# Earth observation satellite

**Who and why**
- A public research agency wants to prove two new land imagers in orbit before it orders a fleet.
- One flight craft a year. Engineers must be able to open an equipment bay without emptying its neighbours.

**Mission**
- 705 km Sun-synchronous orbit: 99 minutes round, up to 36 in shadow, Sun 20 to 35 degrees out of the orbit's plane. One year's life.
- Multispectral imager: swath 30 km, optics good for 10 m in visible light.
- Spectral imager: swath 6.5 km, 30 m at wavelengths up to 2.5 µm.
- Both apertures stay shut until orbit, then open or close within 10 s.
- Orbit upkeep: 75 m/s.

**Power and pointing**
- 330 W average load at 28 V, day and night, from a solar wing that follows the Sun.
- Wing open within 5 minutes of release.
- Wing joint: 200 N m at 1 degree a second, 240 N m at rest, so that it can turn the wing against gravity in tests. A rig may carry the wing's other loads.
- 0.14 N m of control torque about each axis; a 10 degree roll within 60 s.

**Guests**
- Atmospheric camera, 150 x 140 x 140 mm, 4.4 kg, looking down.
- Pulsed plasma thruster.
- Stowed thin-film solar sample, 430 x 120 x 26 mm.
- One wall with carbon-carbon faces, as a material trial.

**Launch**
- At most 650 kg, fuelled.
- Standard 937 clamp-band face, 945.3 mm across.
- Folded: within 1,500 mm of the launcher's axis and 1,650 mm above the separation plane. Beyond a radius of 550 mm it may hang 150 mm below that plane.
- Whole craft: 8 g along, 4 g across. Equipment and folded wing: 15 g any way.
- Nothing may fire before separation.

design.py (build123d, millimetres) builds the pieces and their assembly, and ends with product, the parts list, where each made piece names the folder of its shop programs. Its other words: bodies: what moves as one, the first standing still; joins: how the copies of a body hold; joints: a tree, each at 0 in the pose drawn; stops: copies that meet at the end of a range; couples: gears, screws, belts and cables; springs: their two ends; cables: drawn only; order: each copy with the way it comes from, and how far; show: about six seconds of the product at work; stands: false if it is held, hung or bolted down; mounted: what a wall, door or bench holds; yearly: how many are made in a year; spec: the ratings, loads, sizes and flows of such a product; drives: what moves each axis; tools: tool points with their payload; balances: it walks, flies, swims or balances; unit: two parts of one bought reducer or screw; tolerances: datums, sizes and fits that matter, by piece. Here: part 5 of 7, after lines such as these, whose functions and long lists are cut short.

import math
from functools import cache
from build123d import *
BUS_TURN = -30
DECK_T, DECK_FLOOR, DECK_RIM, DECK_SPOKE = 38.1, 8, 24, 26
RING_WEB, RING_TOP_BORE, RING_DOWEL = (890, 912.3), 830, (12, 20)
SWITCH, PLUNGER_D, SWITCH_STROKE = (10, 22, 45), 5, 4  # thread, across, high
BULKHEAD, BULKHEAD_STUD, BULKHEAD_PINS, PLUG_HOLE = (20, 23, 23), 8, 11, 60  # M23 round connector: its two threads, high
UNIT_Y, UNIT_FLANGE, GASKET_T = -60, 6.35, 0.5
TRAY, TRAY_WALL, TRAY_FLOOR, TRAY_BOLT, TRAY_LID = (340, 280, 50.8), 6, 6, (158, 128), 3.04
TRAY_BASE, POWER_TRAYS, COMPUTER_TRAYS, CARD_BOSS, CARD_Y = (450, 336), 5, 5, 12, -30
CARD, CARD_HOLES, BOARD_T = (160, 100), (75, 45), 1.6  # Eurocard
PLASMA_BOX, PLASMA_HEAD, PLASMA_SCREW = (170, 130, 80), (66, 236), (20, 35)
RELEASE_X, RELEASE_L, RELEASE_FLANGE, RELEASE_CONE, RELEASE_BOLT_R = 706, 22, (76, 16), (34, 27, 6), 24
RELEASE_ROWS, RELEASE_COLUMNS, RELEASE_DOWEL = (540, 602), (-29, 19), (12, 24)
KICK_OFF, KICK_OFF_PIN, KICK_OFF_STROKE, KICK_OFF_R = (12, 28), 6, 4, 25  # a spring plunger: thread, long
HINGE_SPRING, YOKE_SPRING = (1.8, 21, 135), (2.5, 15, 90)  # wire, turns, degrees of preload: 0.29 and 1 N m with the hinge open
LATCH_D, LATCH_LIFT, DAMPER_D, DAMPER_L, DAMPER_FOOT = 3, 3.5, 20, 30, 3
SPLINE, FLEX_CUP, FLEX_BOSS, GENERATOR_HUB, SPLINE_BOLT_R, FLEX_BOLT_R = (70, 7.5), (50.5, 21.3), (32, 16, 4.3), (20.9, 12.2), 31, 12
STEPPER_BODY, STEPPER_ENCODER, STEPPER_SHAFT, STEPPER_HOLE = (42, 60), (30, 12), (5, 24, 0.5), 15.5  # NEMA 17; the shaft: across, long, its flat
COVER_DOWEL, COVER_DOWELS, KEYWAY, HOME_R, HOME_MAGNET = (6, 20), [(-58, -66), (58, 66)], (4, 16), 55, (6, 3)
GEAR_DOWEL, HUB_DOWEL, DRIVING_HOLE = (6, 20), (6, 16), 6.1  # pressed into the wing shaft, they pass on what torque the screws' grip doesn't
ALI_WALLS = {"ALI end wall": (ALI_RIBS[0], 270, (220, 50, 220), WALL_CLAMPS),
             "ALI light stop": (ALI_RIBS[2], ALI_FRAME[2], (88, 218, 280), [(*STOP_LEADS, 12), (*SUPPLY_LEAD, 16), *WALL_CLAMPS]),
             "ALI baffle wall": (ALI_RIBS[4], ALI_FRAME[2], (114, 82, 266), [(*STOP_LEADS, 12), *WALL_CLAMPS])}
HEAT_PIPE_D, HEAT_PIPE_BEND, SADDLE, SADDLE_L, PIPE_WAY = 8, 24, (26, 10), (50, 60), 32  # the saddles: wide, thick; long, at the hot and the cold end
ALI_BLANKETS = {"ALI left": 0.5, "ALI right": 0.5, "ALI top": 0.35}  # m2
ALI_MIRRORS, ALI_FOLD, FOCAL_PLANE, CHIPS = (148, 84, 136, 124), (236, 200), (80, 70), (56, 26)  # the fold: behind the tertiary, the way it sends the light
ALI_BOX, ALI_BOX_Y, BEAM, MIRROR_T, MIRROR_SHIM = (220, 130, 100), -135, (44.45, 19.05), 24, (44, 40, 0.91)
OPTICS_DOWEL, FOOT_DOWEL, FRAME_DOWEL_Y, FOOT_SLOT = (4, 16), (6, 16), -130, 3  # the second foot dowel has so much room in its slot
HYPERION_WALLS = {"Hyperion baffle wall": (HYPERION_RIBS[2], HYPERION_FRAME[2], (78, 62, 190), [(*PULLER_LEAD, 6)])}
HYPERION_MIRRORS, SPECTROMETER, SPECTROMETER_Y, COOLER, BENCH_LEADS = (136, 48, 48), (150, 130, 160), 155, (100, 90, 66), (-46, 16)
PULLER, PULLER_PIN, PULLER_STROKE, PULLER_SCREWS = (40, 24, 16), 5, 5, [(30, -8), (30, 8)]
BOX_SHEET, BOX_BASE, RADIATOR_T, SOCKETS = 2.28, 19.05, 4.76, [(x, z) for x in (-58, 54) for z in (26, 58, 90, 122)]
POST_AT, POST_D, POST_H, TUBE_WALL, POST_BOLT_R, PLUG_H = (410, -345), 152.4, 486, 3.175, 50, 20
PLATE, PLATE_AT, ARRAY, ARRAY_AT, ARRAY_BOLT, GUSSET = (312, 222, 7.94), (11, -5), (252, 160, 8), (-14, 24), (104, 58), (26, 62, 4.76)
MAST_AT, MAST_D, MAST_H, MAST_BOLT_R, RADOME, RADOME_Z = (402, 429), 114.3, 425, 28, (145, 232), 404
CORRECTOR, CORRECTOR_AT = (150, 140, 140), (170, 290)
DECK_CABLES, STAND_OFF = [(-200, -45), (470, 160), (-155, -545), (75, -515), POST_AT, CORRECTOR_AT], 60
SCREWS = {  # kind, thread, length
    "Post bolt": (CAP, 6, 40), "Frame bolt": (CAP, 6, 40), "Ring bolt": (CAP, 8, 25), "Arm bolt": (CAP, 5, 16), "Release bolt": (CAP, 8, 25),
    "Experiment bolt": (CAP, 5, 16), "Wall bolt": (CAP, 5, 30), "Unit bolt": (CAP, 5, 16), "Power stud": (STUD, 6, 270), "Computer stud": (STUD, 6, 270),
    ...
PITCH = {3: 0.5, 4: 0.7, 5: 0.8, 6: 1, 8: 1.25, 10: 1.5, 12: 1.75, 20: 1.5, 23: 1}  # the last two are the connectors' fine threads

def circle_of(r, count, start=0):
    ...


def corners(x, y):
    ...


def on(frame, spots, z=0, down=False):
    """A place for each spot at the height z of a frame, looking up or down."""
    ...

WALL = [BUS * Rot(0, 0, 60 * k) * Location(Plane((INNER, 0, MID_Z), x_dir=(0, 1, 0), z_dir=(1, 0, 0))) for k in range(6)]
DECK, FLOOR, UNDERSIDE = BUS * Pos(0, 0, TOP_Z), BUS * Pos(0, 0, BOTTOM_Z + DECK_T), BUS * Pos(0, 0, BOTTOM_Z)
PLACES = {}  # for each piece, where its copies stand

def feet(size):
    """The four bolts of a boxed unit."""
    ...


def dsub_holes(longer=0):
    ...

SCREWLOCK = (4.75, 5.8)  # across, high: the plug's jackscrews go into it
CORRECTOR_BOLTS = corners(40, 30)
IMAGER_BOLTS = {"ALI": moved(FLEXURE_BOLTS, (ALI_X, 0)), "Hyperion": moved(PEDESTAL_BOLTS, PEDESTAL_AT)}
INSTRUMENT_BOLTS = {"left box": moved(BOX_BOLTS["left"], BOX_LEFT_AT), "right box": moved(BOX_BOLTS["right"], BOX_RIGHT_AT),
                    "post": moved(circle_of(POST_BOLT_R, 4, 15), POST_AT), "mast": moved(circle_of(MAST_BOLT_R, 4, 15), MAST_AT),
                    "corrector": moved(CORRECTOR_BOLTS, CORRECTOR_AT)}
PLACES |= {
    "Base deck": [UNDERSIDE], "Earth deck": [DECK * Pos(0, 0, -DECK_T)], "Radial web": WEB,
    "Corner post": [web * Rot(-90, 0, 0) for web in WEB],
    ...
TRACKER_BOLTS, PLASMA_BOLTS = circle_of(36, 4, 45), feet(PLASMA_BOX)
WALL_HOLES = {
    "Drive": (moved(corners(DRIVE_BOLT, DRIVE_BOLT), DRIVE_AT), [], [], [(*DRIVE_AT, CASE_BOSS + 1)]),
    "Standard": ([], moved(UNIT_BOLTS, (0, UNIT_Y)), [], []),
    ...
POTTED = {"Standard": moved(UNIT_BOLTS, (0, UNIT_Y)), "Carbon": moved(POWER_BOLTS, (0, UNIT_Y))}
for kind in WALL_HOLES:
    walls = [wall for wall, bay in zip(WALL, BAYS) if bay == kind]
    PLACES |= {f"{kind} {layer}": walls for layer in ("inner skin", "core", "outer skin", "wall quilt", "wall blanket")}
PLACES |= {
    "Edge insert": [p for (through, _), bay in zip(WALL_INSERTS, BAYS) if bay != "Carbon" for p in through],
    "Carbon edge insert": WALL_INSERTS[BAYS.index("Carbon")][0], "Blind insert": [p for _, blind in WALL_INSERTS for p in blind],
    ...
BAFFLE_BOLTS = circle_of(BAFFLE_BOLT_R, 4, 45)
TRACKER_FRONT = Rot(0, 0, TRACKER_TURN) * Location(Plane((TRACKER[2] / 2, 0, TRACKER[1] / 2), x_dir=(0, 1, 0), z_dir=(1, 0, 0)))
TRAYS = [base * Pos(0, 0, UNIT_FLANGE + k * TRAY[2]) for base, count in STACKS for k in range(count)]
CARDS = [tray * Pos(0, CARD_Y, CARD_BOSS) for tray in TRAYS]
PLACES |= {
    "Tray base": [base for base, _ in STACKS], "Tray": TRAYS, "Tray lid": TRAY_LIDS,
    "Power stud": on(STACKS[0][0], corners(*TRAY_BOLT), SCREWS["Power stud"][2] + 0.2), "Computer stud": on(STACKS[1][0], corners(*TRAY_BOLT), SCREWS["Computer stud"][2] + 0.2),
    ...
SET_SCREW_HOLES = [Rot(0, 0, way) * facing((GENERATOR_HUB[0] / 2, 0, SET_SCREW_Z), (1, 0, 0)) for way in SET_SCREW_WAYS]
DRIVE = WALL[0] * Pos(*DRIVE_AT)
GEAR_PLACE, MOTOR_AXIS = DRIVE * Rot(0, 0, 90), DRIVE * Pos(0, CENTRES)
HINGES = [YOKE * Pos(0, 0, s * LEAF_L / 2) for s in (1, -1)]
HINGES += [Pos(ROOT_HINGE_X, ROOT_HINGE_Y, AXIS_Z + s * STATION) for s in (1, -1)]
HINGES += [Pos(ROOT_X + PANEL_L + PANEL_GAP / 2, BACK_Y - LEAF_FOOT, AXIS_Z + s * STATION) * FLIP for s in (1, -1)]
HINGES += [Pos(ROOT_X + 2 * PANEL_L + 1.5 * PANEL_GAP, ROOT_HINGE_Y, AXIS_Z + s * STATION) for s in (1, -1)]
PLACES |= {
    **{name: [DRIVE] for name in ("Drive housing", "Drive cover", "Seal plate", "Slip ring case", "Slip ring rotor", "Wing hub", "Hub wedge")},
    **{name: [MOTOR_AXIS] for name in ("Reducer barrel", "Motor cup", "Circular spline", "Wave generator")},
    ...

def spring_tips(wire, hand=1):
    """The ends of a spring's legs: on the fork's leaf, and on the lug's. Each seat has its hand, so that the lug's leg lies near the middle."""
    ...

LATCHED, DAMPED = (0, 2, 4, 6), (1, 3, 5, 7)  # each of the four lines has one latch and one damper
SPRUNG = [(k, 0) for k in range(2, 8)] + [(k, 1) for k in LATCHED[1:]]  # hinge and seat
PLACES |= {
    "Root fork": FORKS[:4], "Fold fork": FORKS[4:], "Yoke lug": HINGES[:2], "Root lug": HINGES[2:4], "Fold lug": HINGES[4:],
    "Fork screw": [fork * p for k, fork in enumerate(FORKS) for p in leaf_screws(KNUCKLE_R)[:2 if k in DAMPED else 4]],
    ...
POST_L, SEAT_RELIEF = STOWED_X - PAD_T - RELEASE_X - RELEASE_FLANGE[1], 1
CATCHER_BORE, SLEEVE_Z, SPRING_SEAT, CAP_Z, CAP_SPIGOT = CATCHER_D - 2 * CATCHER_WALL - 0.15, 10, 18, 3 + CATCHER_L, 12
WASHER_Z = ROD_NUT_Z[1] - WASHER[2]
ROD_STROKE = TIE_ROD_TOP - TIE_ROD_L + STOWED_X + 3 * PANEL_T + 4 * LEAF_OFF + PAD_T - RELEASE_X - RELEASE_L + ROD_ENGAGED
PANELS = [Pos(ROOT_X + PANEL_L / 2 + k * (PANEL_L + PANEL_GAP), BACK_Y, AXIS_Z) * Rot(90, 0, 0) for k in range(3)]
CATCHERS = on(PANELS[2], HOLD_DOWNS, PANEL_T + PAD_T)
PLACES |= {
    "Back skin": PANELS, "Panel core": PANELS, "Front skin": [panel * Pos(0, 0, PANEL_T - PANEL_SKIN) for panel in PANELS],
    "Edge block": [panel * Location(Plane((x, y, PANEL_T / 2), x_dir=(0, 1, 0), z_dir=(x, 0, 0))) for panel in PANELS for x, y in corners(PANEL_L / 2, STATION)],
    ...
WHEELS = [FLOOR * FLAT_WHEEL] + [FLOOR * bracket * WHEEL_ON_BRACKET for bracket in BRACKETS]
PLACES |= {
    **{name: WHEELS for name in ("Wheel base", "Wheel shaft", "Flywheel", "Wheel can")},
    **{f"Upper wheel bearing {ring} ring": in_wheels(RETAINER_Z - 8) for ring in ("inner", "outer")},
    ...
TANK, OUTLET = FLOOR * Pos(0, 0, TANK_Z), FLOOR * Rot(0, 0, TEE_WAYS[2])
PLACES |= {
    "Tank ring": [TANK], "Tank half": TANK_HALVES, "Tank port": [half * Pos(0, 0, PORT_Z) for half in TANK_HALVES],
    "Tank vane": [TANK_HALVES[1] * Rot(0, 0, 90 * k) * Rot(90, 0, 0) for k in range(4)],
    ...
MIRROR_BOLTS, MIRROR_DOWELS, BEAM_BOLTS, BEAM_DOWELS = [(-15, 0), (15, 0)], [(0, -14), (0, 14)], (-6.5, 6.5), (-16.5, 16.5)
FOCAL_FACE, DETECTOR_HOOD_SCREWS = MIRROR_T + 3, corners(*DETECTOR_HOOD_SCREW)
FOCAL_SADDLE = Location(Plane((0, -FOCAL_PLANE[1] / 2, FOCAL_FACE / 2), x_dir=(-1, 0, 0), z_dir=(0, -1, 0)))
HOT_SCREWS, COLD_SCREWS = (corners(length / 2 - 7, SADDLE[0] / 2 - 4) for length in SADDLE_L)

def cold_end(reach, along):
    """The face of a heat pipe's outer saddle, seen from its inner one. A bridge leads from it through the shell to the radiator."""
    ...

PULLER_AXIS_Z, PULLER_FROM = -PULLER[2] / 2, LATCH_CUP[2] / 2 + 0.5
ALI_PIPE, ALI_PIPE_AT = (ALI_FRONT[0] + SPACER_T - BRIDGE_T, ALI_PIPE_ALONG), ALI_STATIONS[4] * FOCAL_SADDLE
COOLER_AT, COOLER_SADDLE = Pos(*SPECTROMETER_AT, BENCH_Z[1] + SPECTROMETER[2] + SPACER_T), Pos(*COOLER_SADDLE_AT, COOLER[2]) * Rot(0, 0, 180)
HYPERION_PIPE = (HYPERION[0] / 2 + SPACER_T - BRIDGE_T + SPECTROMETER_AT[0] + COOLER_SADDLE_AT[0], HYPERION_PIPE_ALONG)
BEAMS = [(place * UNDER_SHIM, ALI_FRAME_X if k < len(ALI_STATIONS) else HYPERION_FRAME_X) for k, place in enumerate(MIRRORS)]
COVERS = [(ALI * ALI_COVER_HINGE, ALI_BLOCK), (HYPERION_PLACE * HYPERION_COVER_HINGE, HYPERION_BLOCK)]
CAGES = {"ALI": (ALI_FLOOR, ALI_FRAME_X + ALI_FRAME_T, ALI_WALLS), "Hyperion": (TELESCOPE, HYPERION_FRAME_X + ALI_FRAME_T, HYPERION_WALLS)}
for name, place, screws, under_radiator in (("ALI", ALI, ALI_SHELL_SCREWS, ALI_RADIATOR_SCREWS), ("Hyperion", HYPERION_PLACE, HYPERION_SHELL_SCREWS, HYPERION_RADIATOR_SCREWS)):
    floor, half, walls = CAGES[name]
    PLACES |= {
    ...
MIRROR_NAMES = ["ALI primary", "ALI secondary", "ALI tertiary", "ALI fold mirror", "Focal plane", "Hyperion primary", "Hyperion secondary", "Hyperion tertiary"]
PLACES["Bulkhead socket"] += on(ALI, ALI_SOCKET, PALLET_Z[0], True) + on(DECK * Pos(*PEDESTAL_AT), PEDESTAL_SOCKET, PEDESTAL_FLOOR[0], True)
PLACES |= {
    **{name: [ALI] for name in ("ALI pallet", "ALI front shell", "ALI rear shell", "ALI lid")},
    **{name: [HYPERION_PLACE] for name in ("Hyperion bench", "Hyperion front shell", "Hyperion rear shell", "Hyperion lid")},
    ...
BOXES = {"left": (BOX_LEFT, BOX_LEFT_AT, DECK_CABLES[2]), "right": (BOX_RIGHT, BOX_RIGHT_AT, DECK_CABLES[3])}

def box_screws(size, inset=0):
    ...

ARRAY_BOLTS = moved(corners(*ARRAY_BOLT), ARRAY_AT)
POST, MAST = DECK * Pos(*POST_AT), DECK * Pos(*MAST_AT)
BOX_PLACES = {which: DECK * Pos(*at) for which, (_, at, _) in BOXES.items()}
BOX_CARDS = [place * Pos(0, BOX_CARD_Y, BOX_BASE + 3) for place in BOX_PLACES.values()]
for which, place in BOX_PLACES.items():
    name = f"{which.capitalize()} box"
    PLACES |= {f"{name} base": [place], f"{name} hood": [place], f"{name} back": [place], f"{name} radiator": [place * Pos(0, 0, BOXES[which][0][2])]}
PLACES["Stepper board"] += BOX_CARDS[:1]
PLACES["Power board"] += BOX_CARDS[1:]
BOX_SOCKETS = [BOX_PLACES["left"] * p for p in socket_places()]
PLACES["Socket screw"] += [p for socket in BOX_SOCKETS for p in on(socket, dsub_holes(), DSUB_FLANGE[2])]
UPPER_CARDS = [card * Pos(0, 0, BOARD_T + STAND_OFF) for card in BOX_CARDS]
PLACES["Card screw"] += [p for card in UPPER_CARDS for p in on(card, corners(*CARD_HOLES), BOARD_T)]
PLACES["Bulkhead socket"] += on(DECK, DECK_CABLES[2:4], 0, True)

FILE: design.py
PLACES |= {
    "Box screw": [BOX_PLACES[which] * p for which in BOXES for p in box_screws(BOXES[which][0])], "Box socket": BOX_SOCKETS,
    "Card stand-off": [p for card in BOX_CARDS for p in on(card, corners(*CARD_HOLES), BOARD_T)], "Signal processor card": UPPER_CARDS[:1], "Cooler drive card": UPPER_CARDS[1:],
    "Socket nut": [p * Rot(0, 0, 30) for socket in BOX_SOCKETS for p in on(socket, dsub_holes(), -BOX_SHEET, True)],
    **{f"{name} bolt": on(DECK, spots, -DECK_FLOOR, True) for name, spots in IMAGER_BOLTS.items()},
    "Antenna post": [POST], "Post plug": [POST], "Antenna plate": [POST * Pos(0, 0, POST_H)], "X-band array": [POST * Pos(0, 0, POST_H + PLATE[2])],
    "Gusset": [POST * Rot(0, 0, way) * Pos(POST_D / 2, 0, POST_H) * Rot(90, 0, 0) for way in (0, 90, 180, 270)], "Array screw": on(POST, ARRAY_BOLTS, POST_H, True),
    "Mast": [MAST], "Mast plug": [MAST, MAST * Pos(0, 0, MAST_H - PLUG_H)], "Helix antenna": [MAST * Pos(0, 0, MAST_H)],
    "Helix screw": on(MAST, circle_of(MAST_BOLT_R, 4, 15), MAST_H + 4), "Radome": [MAST * Pos(0, 0, RADOME_Z)],
    "Corrector optics": [DECK * Pos(*CORRECTOR_AT)],
    "Instrument bolt": [p for spots in INSTRUMENT_BOLTS.values() for p in on(DECK, spots, -DECK_FLOOR, True)],
}


# What the pieces are made of, and how they look

AL, AL_SHEET, GEAR_STEEL = "aluminium 6061-T6", "aluminium 5052-H32", "case-hardening steel 16MnCr5"
STAINLESS, TITANIUM, SPRING_STEEL, ALLOY_STEEL = "stainless steel 303", "titanium grade 2", "stainless spring steel 301", "alloy steel 42CrMo4"
GOLD, SILVER, WHITE, GREY, TAN, CREAM, BLACK = (f"{colour} paint" for colour in ("#b9a272", "#8e8e90", "#c6c6ca", "#909294", "#d6bc9e", "#dfd2b4", "#202020"))
METAL_WALLS = ("Drive", "Standard", "Battery", "Thruster")
BLANKETS = {"Drive wall": 0.55, "Standard wall": 0.36, "Carbon wall": 0.44, "Battery wall": 0.35, "Thruster wall": 0.51, "Corner": 0.06, "Deck": 1.2, "Base": 0.68, "Ring": 0.5}  # m2
MADE = {
    (AL, "aluminium"): [
        "Base deck", "Earth deck", "Radial web", "Corner post", "Launcher ring", "Edge insert", "Carbon edge insert", "Blind insert", "Tray base", "Tray lid",
        *[f"{kind} inner skin" for kind in METAL_WALLS], "Drive outer skin", "Thruster outer skin", "Drive housing", "Drive cover", "Reducer barrel", "Motor cup",
        "Edge block", "Wheel base", "Tank strut", "Bridge", "Left box base", "Right box base",
        "Post plug", "Mast plug", "Catcher base", "Yoke stop", "Snubber plate"],
    (AL, "black anodised aluminium"): ["Tray", "Hold-down cup"],
    (AL, "dark grey anodised aluminium"): ["Hold-down post"],
    (AL, BLACK): ["ALI pallet", "ALI collar", "Detector hood", "Hyperion bench", "Hyperion frame", "Hyperion beam", *HYPERION_WALLS, "Hyperion collar", "Latch cup"],
    (TITANIUM, BLACK): ["ALI frame", "ALI beam", *ALI_WALLS],
    (AL, WHITE): ["Standard outer skin", "Battery outer skin", "Tracker radiator", "Plasma flange", "ALI cover", "ALI hinge block",
                  "Hyperion cover", "Hyperion hinge block", "Left box radiator", "Right box radiator"],
    (AL, GOLD): ["Upper snubber arm", "Release bracket", "Lower release bracket", "Tracker pad", "Hyperion lid", "Pedestal", "Antenna post", "Antenna plate", "Gusset", "Mast"],
    (AL, SILVER): ["ALI lid"],
    (AL, GREY): ["Lower snubber arm", "Seal plate", "Wing hub", "Hub wedge", "Yoke apex", "Upper yoke end", "Lower yoke end", "Yoke tube", "Catcher tube", "Catcher cap",
                 "Root fork", "Yoke lug", "Root lug", "Conduit clip", "Back skin"],
    (AL, TAN): ["Fold fork", "Fold lug", "Hold-down pad", "Panel strip", "String terminal"],
    (AL, CREAM): ["Vent rod", "Rod post", "Conduit", "Tracker shade"],
    (AL, "#9d9dc6 paint"): ["Front skin"],
    (AL_SHEET, "aluminium"): ["Wheel bracket", "Bracket gusset", "Wheel can"],
    (AL_SHEET, GOLD): ["Tracker baffle", "Hyperion front shell", "Hyperion rear shell", "Hyperion seam strap", "Left box hood", "Right box hood", "Left box back", "Right box back"],
    (AL_SHEET, SILVER): ["ALI front shell", "ALI rear shell", "ALI seam strap"], (AL_SHEET, WHITE): ["ALI radiator", "Hyperion radiator"],
    (GEAR_STEEL, "blackened steel"): ["Main gear", "Pinion"],
    (STAINLESS, "stainless steel"): ["Wing shaft", "Bearing spacer", "Inner spacer", "Hinge pin", "Short hinge pin", "Shear cone", "Fairing bush", "Sun baffle bush", "Cover catch", "Wheel shaft", "Flywheel"],
    ("stainless steel 304", "stainless steel"): ["Clamp ring", "Preload shim", "Retainer", "Mirror shim", "Catcher spring"],
    (ALLOY_STEEL, "blackened steel"): ["Stop sleeve", "Tie rod"],
    ("phenolic laminate", "#6b4a2a plastic"): ["Snubber pad", "Cooler spacer", "ALI radiator spacer", "Hyperion radiator spacer"],
    ("foam", "grey foam"): ["ALI seal", "Hyperion seal", "Bridge seal"],
    (SPRING_STEEL, "stainless steel"): ["Hinge spring", "Mirrored hinge spring", "Yoke spring"],
    (TITANIUM, "titanium"): ["Tank ring", "Tank half", "Tank port", "Tank vane", "Tank tee", "Manifold", "Fuel pipe", "Fill pipe", "Drain pipe", "Outlet pipe", "Flexure"],
    ("PET", "#b9a272 plastic"): [f"{name} blanket" for name in BLANKETS], ("PET", "#8e8e90 plastic"): [f"{name} blanket" for name in ALI_BLANKETS],
    ("silicone", "grey rubber"): ["Power gasket", "Corrector gasket"],
    ("PA12", CREAM): ["Plasma fairing"], ("PA12", "#aa9d68 paint"): ["Radome"], ("PA12", "#a4a4a6 paint"): ["Sun baffle"],
    ("FR4", "green"): ["Power board", "Stepper board", "Wheel board"],
}
FOLDERS = {"Upper snubber arm": "snubber_arm", "Lower snubber arm": "snubber_arm", "Back skin": "panel_skin", "Front skin": "panel_skin",
           "Sun baffle bush": "fairing_bush", "ALI radiator spacer": "radiator_spacer", "Hyperion radiator spacer": "radiator_spacer"}


def female(m, places, depth):
    return [{"male": False, "d": m, "pitch": PITCH[m], "from": list(p.position), "to": list((p * Pos(0, 0, -depth)).position)} for p in places]


def male(m, z0, z1):
    return [{"male": True, "d": m, "pitch": PITCH[m], "from": [0, 0, z0], "to": [0, 0, z1]}]


def unit(name, material, finish, grams, threads=()):
    return {"bought": name, "material": material, "finish": finish, "grams": round(grams, 2)} | ({"threads": threads} if threads else {})


def box_unit(name, kilograms, threads=()):
    return unit(name, "aluminium", "black anodised aluminium", 1000 * kilograms, threads)


def mirror_unit(name, material, density, d):
    """A ribbed mirror has three fifths of its blank's mass."""
    return unit(f"{name} mirror {d}, {material}, silvered", material, "chrome", 0.6 * density * math.pi * d * d / 4 * MIRROR_T / 1000, female(5, on(Pos(), MIRROR_BOLTS, 0, True), 14))


STRAIN_WAVE = "strain wave reducer for vacuum, size 20, bore 5, 100 to 1, 40 N m"
STEPPER = "NEMA stepper motor 17 for vacuum, 42 x 60, D shaft 5, 15 ohm 0.64 A, 0.6 N m, with step encoder"
SLIP_RING = "slip ring 44 x 70, 24 ways, 8 x 10 A and 16 x 1 A"
SHAFT_BEARING_NAME = "angular contact ball bearing 7210 B, 50 x 90 x 20, 28 kN static"
PINION_BEARING_NAME = "deep groove ball bearing 61806, 30 x 42 x 7, 3.6 kN static"
PLUNGER = "dry-lubricated indexing plunger M6 x 20 with knob, pin 3, stroke 3.5, 3 to 12 N"
SPRING_PLUNGER = "spring plunger M12 x 28, pin, slot, steel, 12 to 53 N"
DAMPER = "vane damper 20 x 30 with foot and arm, silicone oil, 200 degrees, 20 N m s/rad, 3 N m"
SEPARATION_SWITCH = "separation switch M10 with sprung plunger 5, stroke 4, closed when out, 28 V 5 A"
PIN_PULLER = "pin puller, linear shape-memory actuator, pin 5, stroke 5, 100 N, 1.5 kN side load, 28 V 1 A, reset by its own spring"
WHEEL_MOTOR = "frameless brushless motor 50 x 8, potted, 8 poles, 0.95 ohm, 0.054 N m/A, 0.25 N m, Hall sensors"
COVER_MOTOR = "stepper gear motor 20 x 70, 28 V, planetary 400 to 1, 2 N m, with end switches"
HONEYCOMB = "honeycomb core 5056, cells of 4.76, 32 kg/m3, with film adhesive"
DENSE_HONEYCOMB = "honeycomb core 5056, cells of 3.18, 98 kg/m3, with film adhesive"
THERMOSTAT = "with thermostat and thermal fuse"
BOUGHT = {
    **{name: {"bought": f"{kind} M{m}x{length}", "finish": "stainless steel"} for name, (kind, m, length) in SCREWS.items()},
    **{f"{name} {ring} ring": {"bought": f"BEARING {size}"} for ring in ("inner", "outer")
       for name, size in (("Pinion tip bearing", 6202), ("Upper wheel bearing", 6001), ("Lower wheel bearing", 608))},
    "Stack nut": {"bought": "ISO4032 M6"}, "Socket nut": {"bought": "ISO4032 M3"}, "Rod nut": {"bought": "ISO4032 M8"}, "Rod washer": {"bought": "ISO7089 M8"},
    "Hinge clip": {"bought": "DIN6799 6"}, "Cover pin": {"bought": "ISO2338 6x40"}, "Wheel O-ring": {"bought": "ORING 168.7x2"},
    **{f"{name} dowel": {"bought": f"ISO2338 {d}x{length}"} for names, (d, length) in (
        ("Ring", RING_DOWEL), ("Release", RELEASE_DOWEL), ("Cover", COVER_DOWEL), ("Gear", GEAR_DOWEL), ("Hub", HUB_DOWEL),
        ("Beam Spectrometer", OPTICS_DOWEL), ("ALI Hyperion", FOOT_DOWEL)) for name in names.split()},
    **{f"{name} diamond pin": unit(f"diamond locating pin {d} x {length}", "hardened stainless steel", "ground steel", grams)
       for name, (d, length), grams in (("Release", RELEASE_DOWEL, 17), ("Beam", OPTICS_DOWEL, 1.3))},
    "Socket screw": unit("D-subminiature screwlock M3", "stainless steel", "stainless steel", 0.9, male(3, 0, -6) + female(3, [Pos(0, 0, SCREWLOCK[1])], SCREWLOCK[1] - 1)),
    "Card stand-off": unit("hexagon stand-off M3 x 60, male and female", "stainless steel", "stainless steel", 12, male(3, 0, -6) + female(3, [Pos(0, 0, STAND_OFF)], 8)),
    **{f"{kind} core": unit(f"{HONEYCOMB}, {kind.lower()} wall", "aluminium", "aluminium", 900) for kind in WALL_HOLES},
    # At 15 g the battery pulls each of its upper inserts with 0.6 kN and shears each with 0.7 kN; potted in this core, one holds 2 kN
    "Battery core": unit(f"{DENSE_HONEYCOMB}, battery wall", "aluminium", "aluminium", 1740),
    # The open wing's weight would tilt the drive with 670 N m, and shear the core round it with 1.3 MPa; this one bears 1.9
    "Drive core": unit(f"{DENSE_HONEYCOMB}, drive wall", "aluminium", "aluminium", 1740),
    # Recorder, computer and power stack pull an insert with 0.64 kN at most; in the light core, with its potting, one holds 1.6 kN
    **{f"{kind} potting": unit(f"epoxy potting compound with glass microballoons, {kind.lower()} wall", "epoxy", "#dfd2b4 plastic", 22) for kind in POTTED},
    # The quilts pass 12 W a square metre at 20 C
    **{f"{name} quilt": unit(f"multilayer insulation from the roll, 15 double-aluminised films with net spacers, emittance 0.03, {area} m2", "aluminised polyester film", "aluminium", 250 * area)
       for name, area in (BLANKETS | ALI_BLANKETS).items()},
    **{f"Carbon {side} skin": unit(f"carbon-carbon sheet 0.56, two plies, {side}", "carbon", finish, 530) for side, finish in (("inner", BLACK), ("outer", WHITE))},
    "Panel core": unit(f"{HONEYCOMB}, wing panel", "aluminium", "#c6c6ca paint", 1500),
    "Inner cell array": unit("solar cell array 1452 x 1118, glass covered, on polyimide, 34 V 250 W", "silicon", "#8888ae paint", 2100),
    "Outer cell array": unit("solar cell array 1468 x 568, glass covered, on polyimide, 34 V 130 W", "silicon", "#8888ae paint", 1100),

    "Wing connector": unit("power connector, 8 ways of 10 A", "aluminium", GREY, 30),
    "Release nut": unit("shape-memory release nut M8 with flange and cone, dry-lubricated, 25 kN, 28 V 2 A", "titanium", "titanium", 380, female(8, [Pos(0, 0, RELEASE_L)], 16)),
    "Kick-off body": unit(SPRING_PLUNGER, "mild steel", "blackened steel", 15.41, male(KICK_OFF[0], -KICK_OFF[1], 0)), "Kick-off pin": unit(SPRING_PLUNGER, "hardened steel", "hardened steel", 2.22),
    "Crush pad": unit("pre-crushed honeycomb energy absorber 30 x 40, 1 MPa, with strike plate", "aluminium", "aluminium", 5),
    "Sun sensor": unit("coarse Sun sensor on a stalk M5", "aluminium", WHITE, 60, male(5, 0, -10)),
    "Earthing stud": unit("blanket earthing stud M5", "aluminium", CREAM, 15, male(5, 0, -10)),
    "Zenith antenna": unit("S-band patch antenna on a stalk M8", "aluminium", WHITE, 350, male(8, 0, -10)),
    "Navigation antenna": unit("GPS patch antenna on a stalk M8", "aluminium", WHITE, 150, male(8, 0, -10)),
    "Separation switch": unit(SEPARATION_SWITCH, "stainless steel", "stainless steel", 90, male(SWITCH[0], 0, -14)), "Switch plunger": unit(SEPARATION_SWITCH, "stainless steel", "ground steel", 18),
    "Bulkhead socket": unit("round connector M23, keyed, with thread M20 x 1.5, 19 ways of 8 A", "stainless steel", "stainless steel", 40, male(BULKHEAD[0], 0, -BULKHEAD_STUD)),
    "Arming socket": unit("round connector M23, keyed, with thread M20 x 1.5, 6 ways of 8 A", "stainless steel", "stainless steel", 40,
                          male(BULKHEAD[0], 0, -BULKHEAD_STUD) + male(BULKHEAD[1], 5, BULKHEAD[2])),
    "Arming plug": unit("round plug M23 with bridged contacts", "stainless steel", "stainless steel", 70, female(BULKHEAD[1], [Pos(0, 0, BULKHEAD[2])], BULKHEAD[2] - BULKHEAD_PINS - 2)),
    "Solar experiment": unit("thin-film solar experiment, stowed", "aluminium", GREY, 3800),
    "Processor card": unit("processor card 160 x 100, radiation-hard, 32 bit, 5 V 2 A", "FR4", "green", 280),
    "Signal processor card": unit("detector signal card 160 x 100, 12 bit, with data link, 28 V 12 W", "FR4", "green", 260),
    "Cooler drive card": unit("cryocooler drive card 160 x 100, with vibration control, 28 V 40 W", "FR4", "green", 250),
    "Array regulator": box_unit("solar array regulator, sequential shunt, 34 V 20 A, for nickel-cadmium", 0.9),
    "Battery relay": box_unit("battery relay with 40 A fuse, current sensor and undervoltage cut-off", 0.9),
    "String feed": unit("potted feed-through terminal with blocking diodes, 34 V 20 A", "ceramic", "white plastic", 14),
    "Converter": box_unit("DC converter 28 V to 5 V and 15 V, 100 W, with filter", 0.9),
    **{name: unit("D-subminiature socket, 25 ways, 5 A", "steel", "#c6c6ca paint", 18) for name in ("Tray socket", "Box socket")},
    "Bus socket": unit("D-subminiature socket 8W8, 8 ways of 40 A", "steel", "#c6c6ca paint", 34), "Jumper socket": unit("D-subminiature socket, 37 ways, 5 A", "steel", "#c6c6ca paint", 24),
    "Corrector electronics": box_unit("atmospheric corrector electronics, 28 V 16 W", 4.5),
    "Corrector optics": box_unit("atmospheric corrector optics, three wedge-filter cameras", 4.4, female(5, on(Pos(), CORRECTOR_BOLTS, 0, True), 14)),
    "Wall heater": unit(f"film heater 75.7 ohm, 28 V 10 W, {THERMOSTAT}", "polyimide", "#b06a20 plastic", 12),
    **{f"{name} heater": unit(f"{kind}, 28 V {watts} W, {THERMOSTAT}", "polyimide", "#b06a20 plastic", grams)
       for name, kind, watts, grams in (("Battery", "film heater 300 x 50", 40, 12), ("Tank", "film heater band for a sphere of 405", 30, 55), ("Line", "heater sleeve for pipe 6.35 x 190", 2, 7),
                                        ("Outlet", "heater sleeve for pipe 6.35 x 70", 1, 3), ("Frame", "film heater 560 x 14", 15, 7), ("Pallet", "film heater 300 x 50", 15, 12))},
    **{f"{name} heat pipe": unit(f"ammonia heat pipe 8, 60 W, bent, with two saddles, {round(sum(run))} long", "aluminium", BLACK, grams, female(3, on(cold_end(*run), COLD_SCREWS), SADDLE[1]))
       for name, run, grams in (("ALI", ALI_PIPE, 105), ("Hyperion", HYPERION_PIPE, 82))},
    "Calorimeter": unit("paint calorimeter, two discs", "aluminium", WHITE, 170),
    "Recorder": box_unit("solid-state recorder 48 Gbit, 28 V 38 W", 20),
    "Battery": box_unit("nickel-cadmium battery, 22 cells, 28 V 50 Ah, with thermistor", 56),
    "Star tracker": unit("star tracker, 28 V 14 W", "aluminium", GOLD, 4300, female(4, on(TRACKER_FRONT, BAFFLE_BOLTS), 10) + female(5, on(Pos(), TRACKER_BOLTS, 0, True), 12)),
    "Plasma electronics": box_unit("pulsed plasma thruster supply, 28 V 70 W, with capacitor", 3.2),
    "Plasma head": unit("pulsed plasma thruster head, two fuel bars", "aluminium", CREAM, 1450, female(5, on(Pos(), corners(*PLASMA_SCREW), 0, True), 10)),
    "Plasma horn": unit("ceramic horn of a pulsed plasma thruster", "ceramic", GREY, 150),
    "Circular spline": unit(STRAIN_WAVE, "cast iron", "grey steel", 130), "Flexspline": unit(STRAIN_WAVE, "alloy steel", "bright steel", 56),
    "Wave generator": unit(STRAIN_WAVE, "bearing steel", "bright steel", 84, female(3, SET_SCREW_HOLES, (GENERATOR_HUB[0] - STEPPER_SHAFT[0]) / 2)),
    "Stepper case": unit(STEPPER, "steel", "black paint", 480, female(3, on(Pos(), corners(STEPPER_HOLE, STEPPER_HOLE)), 5)), "Stepper shaft": unit(STEPPER, STAINLESS, "ground steel", 13),
    "Slip ring case": unit(SLIP_RING, "aluminium", "black anodised aluminium", 240), "Slip ring rotor": unit(SLIP_RING, "brass", "brass", 130),
    "Shaft bearing inner ring": unit(SHAFT_BEARING_NAME, "bearing steel", "ground steel", 170), "Shaft bearing outer ring": unit(SHAFT_BEARING_NAME, "bearing steel", "ground steel", 300),
    "Pinion bearing inner ring": unit(PINION_BEARING_NAME, "bearing steel", "ground steel", 10), "Pinion bearing outer ring": unit(PINION_BEARING_NAME, "bearing steel", "ground steel", 15),
    "Pinion snap ring": unit("snap ring for shafts SW 30, 29.2 x 33.8 x 1.5", "spring steel", "blackened steel", 2.5) | {"flexible": True},
    "Shaft seal": unit("rotary shaft seal 55 x 72 x 8, type A, FKM", "rubber", "black rubber", 30),
    "Hinge bush": unit("wrapped composite bush 8 x 10 x 12", "mild steel strip with sintered bronze and PTFE lining", "tin-plated steel", 2.54),
    "Latch body": unit(PLUNGER, "mild steel", "blackened steel", 3.2, male(6, 0, 20)), "Latch pin": unit(PLUNGER, "hardened steel", "hardened steel", 2.2),
    "Damper case": unit(DAMPER, "stainless steel", "stainless steel", 60), "Damper rotor": unit(DAMPER, "stainless steel", "stainless steel", 20),
    "Home magnet": unit("disc magnet 6 x 3, samarium-cobalt", "samarium cobalt", "nickel", 0.7), "Home sensor": unit("Hall switch M8, 5 V", "stainless steel", "stainless steel", 15, male(8, 0, -16)),
    "Conduit grommet": unit("cable grommet 9.3 x 7 x 6, FKM", "rubber", "black rubber", 0.5),
    "Wave spring": unit("wave spring washer for bearing 608, 21.6 x 17.8 x 0.3, 30 N", "spring steel", "bright steel", 0.28) | {"flexible": True},
    "Wheel circlip": unit("circlip DIN 471 12 x 1", "spring steel", "blackened steel", 0.5) | {"flexible": True},
    "Wheel stator": unit(WHEEL_MOTOR, "laminated silicon steel", "copper", 85), "Wheel rotor": unit(WHEEL_MOTOR, "steel ring with magnets", "nickel", 32.5),
    "Feed-through": unit("sealed round connector, 22 ways, 5 A", "stainless steel", "stainless steel", 25),
    "Torque rod": unit("magnetic torque rod 30 A m2, 28 V 3 W", "iron", "black paint", 1800),
    "Gyro package": box_unit("gyro package, three axes, 28 V 22 W", 5.4), "Transponder": box_unit("S-band transponder, 28 V 30 W", 4),
    "Navigation receiver": box_unit("navigation receiver, 28 V 8 W", 1.8), "Magnetometer": box_unit("fluxgate magnetometer, three axes, 28 V 1 W", 0.3),
    "Fill valve": unit("flanged fill and drain valve, 28 bar", TITANIUM, "titanium", 120), "Latch valve": unit("latch valve with filter, heater and thermostat, 28 bar, 28 V", TITANIUM, "titanium", 140),
    "Pressure sensor": unit("pressure transducer 35 bar with titanium stub, 28 V", TITANIUM, "titanium", 80), "Pipe grommet": unit("grommet 9.5 x 6.15 x 8, FKM", "rubber", "black rubber", 0.8),
    "Thruster": unit("hydrazine thruster 1 N with valve, heat shield, titanium inlet and heaters for valve and bed, with thermostat, 28 V 15 W", TITANIUM, "titanium", 330),
    **{f"ALI {name}": mirror_unit(name.split()[0], "silicon carbide", 3.1, d) for name, d in zip(("primary", "secondary", "tertiary", "fold mirror"), ALI_MIRRORS)},
    **{f"Hyperion {name}": mirror_unit(name, "aluminium", 2.7, d) for name, d in zip(("primary", "secondary", "tertiary"), HYPERION_MIRRORS)},
    "Focal plane": box_unit("focal plane, four detector chips with filters", 0.4, female(5, on(Pos(), MIRROR_BOLTS, 0, True), 14)
                            + female(3, on(Pos(), DETECTOR_HOOD_SCREWS, FOCAL_FACE) + on(FOCAL_SADDLE, HOT_SCREWS), 8)),
    "ALI electronics": box_unit("focal plane electronics with drivers for the cover, its latch and the heaters, 28 V 40 W", 5),
    "Spectrometer": box_unit("grating spectrometer pair with slit, black slit hood and detectors, 28 V 25 W", 6.5, female(5, on(Pos(), feet(COOLER), SPECTROMETER[2]), 12)),
    "Cryocooler": box_unit("pulse-tube cooler 110 K, 28 V 30 W", 2.4, female(3, on(COOLER_SADDLE, HOT_SCREWS), 8)),
    "Grommet": unit("cable grommet 6.5 x 3.4 x 8, FKM", "rubber", "black rubber", 0.5),
    "Cover motor case": unit(COVER_MOTOR, "stainless steel", "stainless steel", 120), "Cover motor shaft": unit(COVER_MOTOR, "stainless steel", "ground steel", 5),
    "Cover latch case": unit(PIN_PULLER, "aluminium", "aluminium", 35), "Cover latch pin": unit(PIN_PULLER, "stainless steel", "ground steel", 3),
    "X-band array": unit("X-band phased array, 64 elements, 28 V 45 W", "aluminium", WHITE, 5500, female(4, on(Pos(), ARRAY_BOLTS, 0, True), 6)),
    "Helix antenna": unit("S-band helix antenna", "aluminium", "aluminium", 400),
}
PIECES = {name: {"folder": FOLDERS.get(name, name.lower().replace(" ", "_").replace("-", "_")), "material": material, "finish": finish}
          for (material, finish), names in MADE.items() for name in names} | BOUGHT
PIECES["Tray base"]["threads"] = female(6, on(Pos(), corners(*TRAY_BOLT), UNIT_FLANGE), UNIT_FLANGE)
PIECES["Sun baffle"]["inside"] = WHITE
for name in (f"{imager} {piece}" for imager in CAGES for piece in ("front shell", "rear shell", "lid")):
    PIECES[name]["inside"] = BLACK


# Copies

PLACE = {f"{name}-{k + 1}": place for name, places in PLACES.items() for k, place in enumerate(places)}


def every(*names):
    return [f"{name}-{k + 1}" for name in names for k in range(len(PLACES[name]))]


def share(k, of, *names):
    """Of each of these pieces, the copies that go to the k-th of so many like units."""
    return [copy for name in names for n in [len(PLACES[name]) // of] for copy in every(name)[k * n:(k + 1) * n]]


def nearest(place, copies):
    return min(copies, key=lambda copy: (PLACE[copy].position - place.position).length)


def belonging(k, frames, *names):
    """The copies that lie nearer to the k-th frame than to any other."""
    return [copy for copy in every(*names) if k == min(range(len(frames)), key=lambda j: (frames[j].position - PLACE[copy].position).length)]


def point(frame, *at):
    return [round(v, 3) + 0.0 for v in (frame * Pos(*at)).position]


def way_of(frame, *way):
    return [round(v, 5) + 0.0 for v in (frame * Pos(*way)).position - frame.position]


# Bodies, joins and joints

LINKS, FOLDS, LINK_HINGES = ["hub", "yoke", "panel 1", "panel 2", "panel 3"], ["yoke hinge", "root hinge", "fold 1", "fold 2"], [[0, 1], [2, 3], [4, 5], [6, 7]]
FORK_COPIES, LUG_COPIES = every("Root fork", "Fold fork"), every("Yoke lug", "Root lug", "Fold lug")
WHEEL_NAMES, IMAGERS, TIE_RODS = ["yaw wheel", "roll wheel", "pitch wheel"], ["ALI", "Hyperion"], ["upper tie rod", "lower tie rod"]
KICK_OFFS = ["upper kick-off", "lower kick-off"]
SEPARATION, COVER_LATCHES = ["separation switch 1", "separation switch 2"], [f"{name} cover latch" for name in IMAGERS]
SPRING_COPIES = dict(zip([(0, 0), *SPRUNG], every("Yoke spring", "Hinge spring", "Mirrored hinge spring")))
PANEL_PIECES = ("Back skin", "Panel core", "Front skin", "Edge block", "Inner cell array", "Outer cell array", "Hold-down pad", "Hold-down cup", "Hold-down post", "Panel strip",
                "Shear cone", "Snubber plate")
BODIES = {
    "bus": [],
    "hub": every("Wing shaft", "Inner spacer", "Preload shim", "Main gear", "Home magnet", "Gear screw", "Gear dowel", "Hub dowel", "Shaft bearing inner ring", "Slip ring rotor",
                 "Wing hub", "Hub wedge", "Yoke stop", "Hub screw", "Wedge screw"),
    "pinion": every("Pinion", "Pinion snap ring", "Pinion bearing inner ring", "Pinion tip bearing inner ring", "Flexspline", "Clamp ring", "Flexspline screw"),
    "wing motor": every("Stepper shaft", "Wave generator", "Generator set screw"),
    "yoke": every("Yoke apex", "Upper yoke end", "Lower yoke end", "Yoke tube", "Conduit", "Conduit grommet", "Conduit clip", "Conduit clip screw"),
    **{f"panel {k + 1}": belonging(k, PANELS, *PANEL_PIECES) + share(k, 3, "String feed") for k in range(3)},
    **{name: share(k, 2, "Tie rod", "Rod nut", "Rod washer") for k, name in enumerate(TIE_RODS)},
    **{name: share(k, 3, "Wheel shaft", "Wheel circlip", "Flywheel", "Flywheel screw", "Wheel rotor", "Upper wheel bearing inner ring", "Lower wheel bearing inner ring") for k, name in enumerate(WHEEL_NAMES)},
    **{f"{name} cover": every(f"{name} cover") + share(k, 2, "Cover motor shaft", "Cover set screw", "Cover catch", "Catch screw") for k, name in enumerate(IMAGERS)},
    **{name: share(k, 2, "Cover latch pin") for k, name in enumerate(COVER_LATCHES)}, **{name: share(k, 2, "Switch plunger") for k, name in enumerate(SEPARATION)},
    **{f"{name} latch": share(k, 4, "Latch pin") for k, name in enumerate(FOLDS)}, **{name: share(k, 2, "Kick-off pin") for k, name in enumerate(KICK_OFFS)},
}
BODIES["panel 1"] += every("Wing connector", "String terminal", "Kick-off body")
BODIES["panel 3"] += every("Catcher base", "Catcher tube", "Catcher cap", "Crush pad", "Cap screw", "Catcher spring", "Stop sleeve")
BODIES["Hyperion cover"] += every("Sun baffle", "Sun baffle bush", "Sun baffle screw")
for j, hinges in enumerate(LINK_HINGES):
    BODIES[LINKS[j]] += share(j, 4, "Latch body", "Damper case", "Damper screw", "Fork screw", "Hinge pin", "Short hinge pin", "Hinge clip") + [FORK_COPIES[k] for k in hinges]
    BODIES[LINKS[j]] += [copy for (k, _), copy in SPRING_COPIES.items() if k in hinges]
    BODIES[LINKS[j + 1]] += share(j, 4, "Damper rotor", "Lug screw", "Hinge bush") + [LUG_COPIES[k] for k in hinges]


def joined(how, names, *hosts):
    """Each copy of these pieces, with the nearest of the hosts."""
    return [[copy, nearest(PLACE[copy], every(*hosts)), how] for copy in every(*names.split(", "))]


def layers(layer):
    return [f"{kind} {layer}" for kind in WALL_HOLES]


POTTINGS = every("Standard potting", "Carbon potting")
INSERT_HOSTS = {copy: nearest(PLACE[copy], every(*layers("core"))) for copy in every("Edge insert", "Carbon edge insert", "Blind insert")}
INSERT_HOSTS |= {nearest(PLACE[potting], every("Blind insert")): potting for potting in POTTINGS}

JOINS = [
    *[[insert, host, "glue"] for insert, host in INSERT_HOSTS.items()],
    *joined("glue", ", ".join(["Standard potting", "Carbon potting", *layers("inner skin"), *layers("outer skin")]), *layers("core")),
    *joined("glue", ", ".join(["Calorimeter", *layers("wall quilt")]), *layers("outer skin")),
    *[[copy, nearest(WALL[(k + j) % 6], every(*layers("wall blanket"))), "glue"] for k, copy in enumerate(every("Corner quilt")) for j in (0, 1)],
    *[[cover, quilt, "glue"] for name in BLANKETS | ALI_BLANKETS for cover, quilt in zip(every(f"{name} blanket"), every(f"{name} quilt"))],
    *joined("glue", "Deck quilt", "Earth deck"), *joined("glue", "Base quilt, Ring quilt", "Base deck"), *joined("glue", "Wall heater", "Carbon inner skin"),
    *joined("glue", "Snubber pad", "Upper snubber arm", "Lower snubber arm"),
    *joined("glue", "Tracker radiator", "Star tracker"), *joined("glue", "String terminal", "Inner cell array"), *joined("glue", "Plasma horn", "Plasma head"),
    *joined("press", "Shaft seal", "Seal plate"), *joined("glue", "Home magnet", "Main gear"), *joined("glue", "Yoke stop", "Wing hub"),
    *joined("press", "Ring dowel", "Base deck"), *joined("press", "Cover dowel", "Drive housing"), *joined("glue", "Battery heater", "Battery"),
    *joined("press", "Gear dowel, Hub dowel", "Wing shaft"), *joined("press", "Pinion tip bearing outer ring", "Drive housing"),
    *joined("press", "Pinion bearing inner ring", "Pinion"), *joined("snap", "Pinion snap ring", "Pinion"), *joined("press", "Conduit grommet", "Conduit"),
    *[[feed, skin, "glue"] for feed, skin in zip(every("String feed"), every("Back skin"))],
    *joined("press", "Hinge bush", "Yoke lug", "Root lug", "Fold lug"), *joined("snap", "Hinge clip", "Hinge pin", "Short hinge pin"),
    *joined("glue", "Yoke tube", "Yoke apex"), *joined("glue", "Conduit", "Conduit clip"), ["Lower yoke end-1", "Yoke tube-2", "glue"], ["Upper yoke end-1", "Yoke tube-1", "glue"],
    *joined("glue", "Back skin, Front skin, Wing connector", "Panel core"), *joined("glue", "Edge block", "Back skin"), *joined("glue", "Edge block", "Front skin"),
    *joined("glue", "Inner cell array, Outer cell array, Panel strip", "Front skin"), *joined("glue", "Hold-down pad", "Back skin", "Front skin"),
    *joined("glue", "Hold-down cup, Hold-down post", "Hold-down pad"), *joined("glue", "Catcher base", "Panel strip"), *joined("glue", "Catcher tube, Stop sleeve", "Catcher base"),
    *[[cone, cup, "glue"] for cone, cup in zip(every("Shear cone"), every("Hold-down cup")[2:])], *joined("glue", "Snubber plate", "Back skin"),
    *joined("glue", "Crush pad", "Catcher cap"), *joined("press", "Release dowel, Release diamond pin", "Earth deck", "Base deck"),
    *joined("glue", "Wheel stator", "Wheel base"), *joined("glue", "Wheel rotor", "Wheel shaft"), *joined("glue", "Feed-through", "Wheel base"), *joined("snap", "Wheel circlip", "Wheel shaft"),
    *joined("press", "Upper wheel bearing inner ring, Lower wheel bearing inner ring", "Wheel shaft"), *joined("weld", "Bracket gusset", "Wheel bracket"),
    *joined("weld", "Tank half", "Tank ring"), *joined("weld", "Tank port, Tank vane", "Tank half"), *joined("weld", "Fill pipe, Tank tee", "Tank port"),
    *joined("weld", "Outlet pipe", "Latch valve"), *[[heater, pipe, "glue"] for heater, pipe in zip(every("Outlet heater"), 2 * every("Outlet pipe") + every("Drain pipe"))],
    *joined("weld", "Outlet pipe, Drain pipe, Pressure sensor", "Tank tee"), *[[valve, pipe, "weld"] for valve, pipe in zip(every("Fill valve"), every("Fill pipe", "Drain pipe"))],
    *[[heater, pipe, "glue"] for heater, pipe in zip(every("Line heater"), every("Fuel pipe", "Fill pipe", "Drain pipe"))], ["Tank heater-1", "Tank half-2", "glue"], *joined("press", "Pipe grommet", "Tank ring"),
    *joined("weld", "Latch valve, Fuel pipe", "Manifold"), *[[pipe, thruster, "weld"] for pipe, thruster in zip(every("Fuel pipe"), every("Thruster"))],
    *[[f"{name} collar-1", f"{name} lid-1", "glue"] for name in IMAGERS], *joined("glue", "Latch cup", "ALI lid", "Hyperion lid"),
    *[join for name in IMAGERS for join in joined("glue", f"{name} seam strap", f"{name} rear shell")], *joined("glue", "Bridge seal", "ALI front shell", "Hyperion rear shell"),
    *joined("glue", "Frame heater", "ALI frame"), *joined("glue", "Pallet heater", "ALI pallet"),
    *[join for half in ("front", "rear") for join in joined("glue", "ALI left quilt, ALI right quilt", f"ALI {half} shell")], *joined("glue", "ALI top quilt", "ALI lid"),
    *[[copy, f"{name} lid-1", "press"] for copy, name in zip(every("Grommet"), IMAGERS)],
    *joined("press", "Cover pin", "ALI hinge block", "Hyperion hinge block"),
    *joined("glue", "ALI seal, Hyperion seal", "ALI collar", "Hyperion collar"), *joined("press", "ALI dowel, Hyperion dowel", "ALI frame", "Hyperion frame"),
    *joined("press", "Spectrometer dowel", "Hyperion bench"),
    *[[dowel, beam, "press"] for k, beam in enumerate(every("ALI beam", "Hyperion beam")) for dowel in share(k, len(BEAMS), "Beam dowel", "Beam diamond pin")],
    *[[f"{side} box radiator-1", f"{side} box hood-1", "glue"] for side in ("Left", "Right")],
    *joined("glue", "Post plug", "Antenna post"), *joined("weld", "Antenna plate, Gusset", "Antenna post"), *joined("weld", "Gusset", "Antenna plate"),
    *joined("glue", "Mast plug, Radome", "Mast"),
]


def hinge(name, inner, outer, frame, axis=(0, 0, 1), **words):
    return {"name": name, "type": "hinge", "on": inner, "moves": outer, "at": point(frame, 0, 0, 0), "axis": way_of(frame, *axis), **words}


FOLD_ANGLES, COVER_ANGLES = (-BUS_TURN, 90, 180, 180), (110, 135)
UNLATCHED, FOLDED = {f"{name} latch": LATCH_LIFT for name in FOLDS}, dict(zip(FOLDS, FOLD_ANGLES))
PRESSED = dict.fromkeys(KICK_OFFS, KICK_OFF_STROKE - SEAT_RELIEF)  # by the release nuts, as the posts come down on them
FIRST = [{}, {"yoke hinge": FOLD_ANGLES[0]}, {"fold 2": FOLD_ANGLES[3]}, {}]  # what is folded before each fold
JOINTS = [
    hinge("wing drive", "bus", "hub", DRIVE), hinge("pinion", "bus", "pinion", MOTOR_AXIS), hinge("wing motor", "bus", "wing motor", MOTOR_AXIS),
    *[hinge(name, *LINKS[j:j + 2], HINGES[LATCHED[j]], range=[0, FOLD_ANGLES[j]], after={f"{fold} latch": LATCH_LIFT for fold in (name, *FIRST[j])} | FIRST[j] | (PRESSED if j == 1 else {}))
      for j, name in enumerate(FOLDS)],
    *[hinge(f"{name} latch", LINKS[j], f"{name} latch", PLACES["Latch pin"][j], range=[0, LATCH_LIFT]) | {"type": "slide"} for j, name in enumerate(FOLDS)],
    *[hinge(name, "panel 3", name, catcher, (0, 0, -1), range=[0, ROD_STROKE], after=UNLATCHED | PRESSED | FOLDED) | {"type": "slide"} for name, catcher in zip(TIE_RODS, CATCHERS)],
    *[hinge(name, "panel 1", name, place, (0, 0, -1), range=[0, KICK_OFF_STROKE]) | {"type": "slide"} for name, place in zip(KICK_OFFS, PLACES["Kick-off pin"])],
    *[hinge(name, "bus", name, wheel) for name, wheel in zip(WHEEL_NAMES, WHEELS)],
    *[hinge(f"{name} cover", "bus", f"{name} cover", frame, (1, 0, 0), range=[0, angle], after={f"{name} cover latch": PULLER_STROKE})
      for name, (frame, _), angle in zip(IMAGERS, COVERS, COVER_ANGLES)],
    *[hinge(name, "bus", name, place * Pos(PULLER_FROM, 0, PULLER_AXIS_Z), (1, 0, 0), range=[0, PULLER_STROKE]) | {"type": "slide"} for name, place in zip(COVER_LATCHES, PLACES["Cover latch pin"])],
    *[hinge(name, "bus", name, place, range=[0, SWITCH_STROKE]) | {"type": "slide"} for name, place in zip(SEPARATION, PLACES["Switch plunger"])],
]
FOLDED_STOPS = [["Yoke apex-1", "Yoke stop-1"], ["Hold-down post-1", "Release nut-1"], ["Hold-down cup-1", "Hold-down cup-5"], ["Hold-down cup-3", "Hold-down cup-7"]]
STOPS = [stop for j, (name, k) in enumerate(zip(FOLDS, LATCHED)) for stop in (
    {"joint": name, "at": 0, "between": [LUG_COPIES[k], FORK_COPIES[k]]}, {"joint": name, "at": FOLD_ANGLES[j], "between": FOLDED_STOPS[j]})]
STOPS += [{"joint": name, "at": at, "between": share(k, 2, *pair)} for k, name in enumerate(TIE_RODS)
          for at, pair in ((0, ("Tie rod", "Crush pad")), (ROD_STROKE, ("Rod washer", "Stop sleeve")))]
SPRINGS = [{"copy": copy, "from": [LINKS[j], point(PLACE[copy], *tips[0])], "to": [LINKS[j + 1], point(PLACE[copy], *tips[1])]}
           for j, hinges in enumerate(LINK_HINGES) for (k, seat), copy in SPRING_COPIES.items() if k in hinges for tips in [spring_tips((HINGE_SPRING if j else YOKE_SPRING)[0], (-1) ** seat)]]
SPRINGS += [{"copy": copy, "from": ["panel 3", point(catcher, 0, 0, SPRING_SEAT)], "to": [name, point(catcher, 0, 0, WASHER_Z)]}
            for copy, name, catcher in zip(every("Catcher spring"), TIE_RODS, CATCHERS)]


# Order of assembly


def put(copies, way=(0, 0, 1), travel=None):
    """Steps that bring the copies in, each from a way of its own; a screw travels its length."""
    steps = {}
    for copy in every(copies) if isinstance(copies, str) else copies:
        name = copy.rsplit("-", 1)[0]
        far = travel or (SCREWS[name][2] + 10 if name in SCREWS else 120)
        steps.setdefault((*way_of(PLACE[copy], *way), far), []).append(copy)
    return [{"put": together, "from": list(key[:3]), "travel": key[3]} for key, together in steps.items()]


def one_by_one(copies, way=(0, 0, 1), travel=None):
    return [step for copy in copies for step in put([copy], way, travel)]


def put_round(copies, frame, *moves):
    """A step that brings copies in round a corner: the moves lead out from their place."""
    return [{"put": copies, "path": [way_of(frame, *move) for move in moves]}] if copies else []


def aside(name, steps, frame, way=(0, 0, 1), travel=300):
    return [{"group": name, "steps": steps}, {"put": [f"@{name}"], "from": way_of(frame, *way), "travel": travel}]


def rings(bearing, k=0, of=1):
    return share(k, of, f"{bearing} inner ring", f"{bearing} outer ring")


BELOW = (0, 0, -1)


def stack_steps(k, stud):
    trays = range(POWER_TRAYS) if k == 0 else range(POWER_TRAYS, len(TRAYS))
    steps = []
    for j in trays:
        card = nearest(CARDS[j], every("Power board", "Stepper board", "Processor card"))
        filled = one_by_one([every("Tray")[j], every("Array regulator", "Battery relay", "Converter")[j], card]) + put(every("Card screw")[4 * j:4 * j + 4])
        filled += put(share(j, len(TRAYS), "Converter screw")) + put([every("Tray socket")[j], every("Bus socket", "Jumper socket")[j]]) + put(every("Socket screw")[4 * j:4 * j + 4], travel=20)
        steps += aside(f"tray {j + 1}", filled, TRAYS[j], travel=80)
    return steps + put(share(k, 2, "Tray lid")) + put(stud) + put(share(k, 2, "Stack nut"))


def reducer_steps():
    motor = put("Motor cup") + put(every("Stepper case", "Stepper shaft"), BELOW) + put("Stepper screw") + put("Wave generator") + put("Generator set screw", travel=40)
    return (put("Reducer barrel") + aside("pinion", put("Pinion") + put(rings("Pinion bearing")) + put("Pinion snap ring"), DRIVE, travel=60)
            + put("Flexspline", BELOW) + put("Clamp ring", BELOW) + put("Flexspline screw", travel=40) + put("Circular spline", BELOW) + put("Spline screw")
            + aside("wing motor", motor, DRIVE, BELOW, 60))


def drive_steps():
    cover = put("Drive cover") + aside("reducer", reducer_steps(), DRIVE, BELOW, 80) + put("Barrel screw")
    shaft = put("Wing shaft") + put("Gear dowel", BELOW, 20) + put("Hub dowel", travel=20)
    return (put("Drive housing", BELOW) + put(rings("Pinion tip bearing"), BELOW)
            + put(rings("Shaft bearing", 0, 2)) + put("Bearing spacer") + put("Inner spacer") + put(rings("Shaft bearing", 1, 2)) + put("Seal plate") + put("Drive bolt") + put("Shaft seal")
            + aside("wing shaft", shaft, DRIVE, travel=120) + put("Preload shim", BELOW) + put("Main gear", BELOW) + put("Gear screw") + put("Home magnet", BELOW, 20) + put("Cover dowel", BELOW, 20)
            + aside("drive cover", cover, DRIVE, BELOW, 60) + put("Cover screw")
            + put(every("Slip ring case", "Slip ring rotor"), BELOW) + put("Slip ring screw") + put("Home sensor", travel=40))

def wall_steps(k):
    def own(*names):
        return belonging(k, WALL, *names)

    steps = one_by_one(own(*layers("inner skin"), *layers("core"), *layers("outer skin")))
    steps += [{"put": potting, "in_place": "poured"} for potting in [own("Standard potting", "Carbon potting")] if potting] + put(own("Edge insert", "Carbon edge insert", "Blind insert"), travel=40)
    steps += [
        drive_steps(),
        put(["Tray base-2"]) + put(own("Unit bolt")) + stack_steps(1, "Computer stud"),
        put("Recorder") + put(own("Unit bolt")),
        one_by_one(every("Wall heater", "Power gasket", "Corrector gasket", "Corrector electronics") + ["Tray base-1"]) + put(own("Unit bolt")) + stack_steps(0, "Power stud"),
        put("Battery") + put("Battery heater") + put(own("Unit bolt")),
        put("Plasma electronics") + put("Plasma flange") + put("Plasma bolt"),
    ][k]
    moves = [(0, 0, 400)] if k else [(0, 0, 5), (0, -9, 0), (0, 0, 400)]  # the drive wall ducks under the upper release bracket
    return [{"group": f"wall {k + 1}", "steps": steps}, *put_round([f"@wall {k + 1}"], WALL[k], *moves), *put(own("Wall bolt")), *one_by_one(own(*layers("wall quilt"), *layers("wall blanket")))]


def corner_steps(*numbers):
    return [step for layer in ("quilt", "blanket") for step in put([f"Corner {layer}-{k}" for k in numbers], (1, 0, 0))]


def release_steps(k):
    bracket = every("Release bracket", "Lower release bracket")[k]
    return put(share(k, 2, "Release dowel", "Release diamond pin"), travel=30) + put([bracket], (0, 0, (-1) ** k)) + put(share(k, 2, "Release bolt"))


def tracker_steps():
    head = put("Tracker pad") + put("Star tracker") + put("Tracker bolt")
    return aside("star tracker", head, WALL[4]) + put("Tracker pad screw") + one_by_one(every("Tracker radiator", "Tracker shade", "Tracker baffle")) + put("Baffle screw")


def wheel_steps(k):
    def own(*names):
        return share(k, 3, *names)

    spindle = one_by_one(own("Wheel shaft", "Wheel rotor", "Retainer"), BELOW) + put(rings("Upper wheel bearing", k, 3), BELOW)
    spindle += put(own("Wheel circlip"), BELOW, 40) + put(rings("Lower wheel bearing", k, 3), BELOW)
    steps = (one_by_one(own("Wheel base", "Feed-through", "Wave spring")) + aside(f"spindle {k + 1}", spindle, WHEELS[k], travel=80) + put(own("Retainer screw"), travel=60)
             + one_by_one(own("Wheel stator", "Wheel board")) + put(own("Wheel board screw")) + put(own("Flywheel")) + put(own("Flywheel screw"))
             + one_by_one(own("Wheel O-ring", "Wheel can")) + put(own("Can screw")))
    bolted = aside(f"wheel {k + 1}", steps, WHEELS[k]) + put(own("Wheel bolt"))
    if k == 0:
        return bolted
    return aside(f"wheel and bracket {k}", put(share(k - 1, 2, "Wheel bracket")) + put(share(k - 1, 2, "Bracket gusset"), (1, 0, 0)) + bolted, FLOOR) + put(share(k - 1, 2, "Bracket bolt"))


def propulsion_steps():
    heaters, sleeves = every("Line heater"), every("Outlet heater")
    lines = put("Manifold") + put("Fuel pipe") + put(heaters[:4], travel=300) + put("Thruster", (1, 0, 0), 30) + put("Latch valve")
    drain = put("Drain pipe") + put(heaters[5:], BELOW, 260) + put(sleeves[2:], BELOW) + put(["Fill valve-2"], BELOW)
    tank = put(["Tank half-2"]) + one_by_one(every("Tank vane"), (-1, -1, 0), 8) + put("Tank ring") + put(["Tank half-1"], travel=30) + put(["Tank port-1"])
    tank += aside("tank outlet", put(["Tank port-2"]) + put("Tank tee", BELOW), FLOOR, BELOW, 40)
    tank += put("Tank heater") + put("Pipe grommet", BELOW, 15) + put("Fill pipe", (0, 1, 0), 340) + put(heaters[4:5], BELOW, 280) + put(["Fill valve-1"], BELOW)
    tank += put("Pressure sensor", travel=30) + aside("drain line", drain, FLOOR, (1, 0, 0), 30)
    loop = put("Outlet pipe") + put(sleeves[:2], BELOW)
    return (aside("fuel lines", lines, FLOOR) + put("Thruster bolt") + put("Manifold bolt") + put("Tank strut") + put("Strut bolt")
            + aside("tank", tank, FLOOR, travel=400) + put("Tank bolt") + put("Fill valve bolt") + aside("outlet loop", loop, OUTLET, (1, 0, 0), 30))


def lid_steps(k):
    name, frame = IMAGERS[k], COVERS[k][0]
    motor = share(k, 2, "Cover motor case", "Cover motor shaft")
    cover = put(f"{name} cover") + put(share(k, 2, "Cover catch"), BELOW) + put(share(k, 2, "Catch screw"))
    cover += put("Sun baffle") + put("Sun baffle bush", travel=10) + put("Sun baffle screw") if k else []
    drive = (put(f"{name} hinge block") + put(motor) + put(share(k, 2, "Motor set screw"))
             + aside(f"{name} cover", cover, frame, (1, 0, 0), 12.5) + put(share(k, 2, "Cover pin")) + put(share(k, 2, "Cover set screw")))
    latch = put(share(k, 2, "Latch cup")) + put(share(k, 2, "Cover latch case", "Cover latch pin"), (1, 0, 0), 20)
    steps = put(f"{name} lid") + put(f"{name} collar") + put(f"{name} seal") + aside(f"{name} latch", latch, frame, BELOW, 60) + put(share(k, 2, "Cover latch screw"))
    steps += [] if k else one_by_one(every("ALI top quilt", "ALI top blanket"))
    steps += aside(f"{name} cover drive", drive, frame)
    steps[-1]["aside"] = dict.fromkeys(share(k, 2, "Cover latch pin"), way_of(frame, PULLER_STROKE, 0, 0))  # the catch's cone pushes it back
    return aside(f"{name} lid", steps + put(share(k, 2, "Block screw")) + put(share(k, 2, "Grommet"), BELOW, 15), DECK)


def telescope_steps(name, first, count):
    frames, steps = every(f"{name} frame"), []
    for j in range(count):
        mount = put(share(j, count, f"{name} beam")) + put(share(first + j, len(BEAMS), "Beam dowel", "Beam diamond pin"), travel=20) + put(share(first + j, len(BEAMS), "Mirror shim"))
        mount += put(MIRROR_NAMES[first + j]) + put(share(first + j, len(BEAMS), "Mirror screw"))
        mount += put("Detector hood") + put("Detector hood screw") if MIRROR_NAMES[first + j] == "Focal plane" else []
        steps += aside(MIRROR_NAMES[first + j], mount, DECK, (1, 0, 0), 40)
    screws = [[copy for copy in every(f"{name} beam screw", f"{name} wall screw") if way_of(DECK.inverse() * PLACE[copy], 0, 0, 1)[0] * side > 0] for side in (-1, 1)]
    steps = put(frames[:1]) + steps + put(every(*CAGES[name][2]), (1, 0, 0), 40) + put(screws[0]) + put(frames[1:], (1, 0, 0)) + put(screws[1]) + put(f"{name} dowel", BELOW, 20)
    return aside(f"{name} telescope", steps, DECK, travel=400) + put(f"{name} frame bolt")


def closing_steps(k):
    name = IMAGERS[k]
    steps = put(f"{name} heat pipe", *[((1, 0, 0), 220), ((0, 0, 1), 40)][k]) + put(share(k, 2, "Saddle screw"))
    steps += put(f"{name} front shell", travel=450) + put(f"{name} rear shell", travel=450) + lid_steps(k) + put(f"{name} shell screw")
    steps += put(f"{name} seam strap", [(1, 0, 0), (0, 0, 1)][k], 20) + one_by_one(share(k, 2, "Bridge", "Bridge seal"), travel=20)
    for side, way in () if k else (("left", -1), ("right", 1)):
        steps += one_by_one(every(f"ALI {side} quilt", f"ALI {side} blanket"), (way, 0, 0), 280)
    steps += put(f"{name} radiator spacer", travel=20)
    return steps + put(f"{name} radiator", (-1, k, 0), 40) + put(f"{name} radiator screw") + put(share(k, 2, "Bridge screw"))
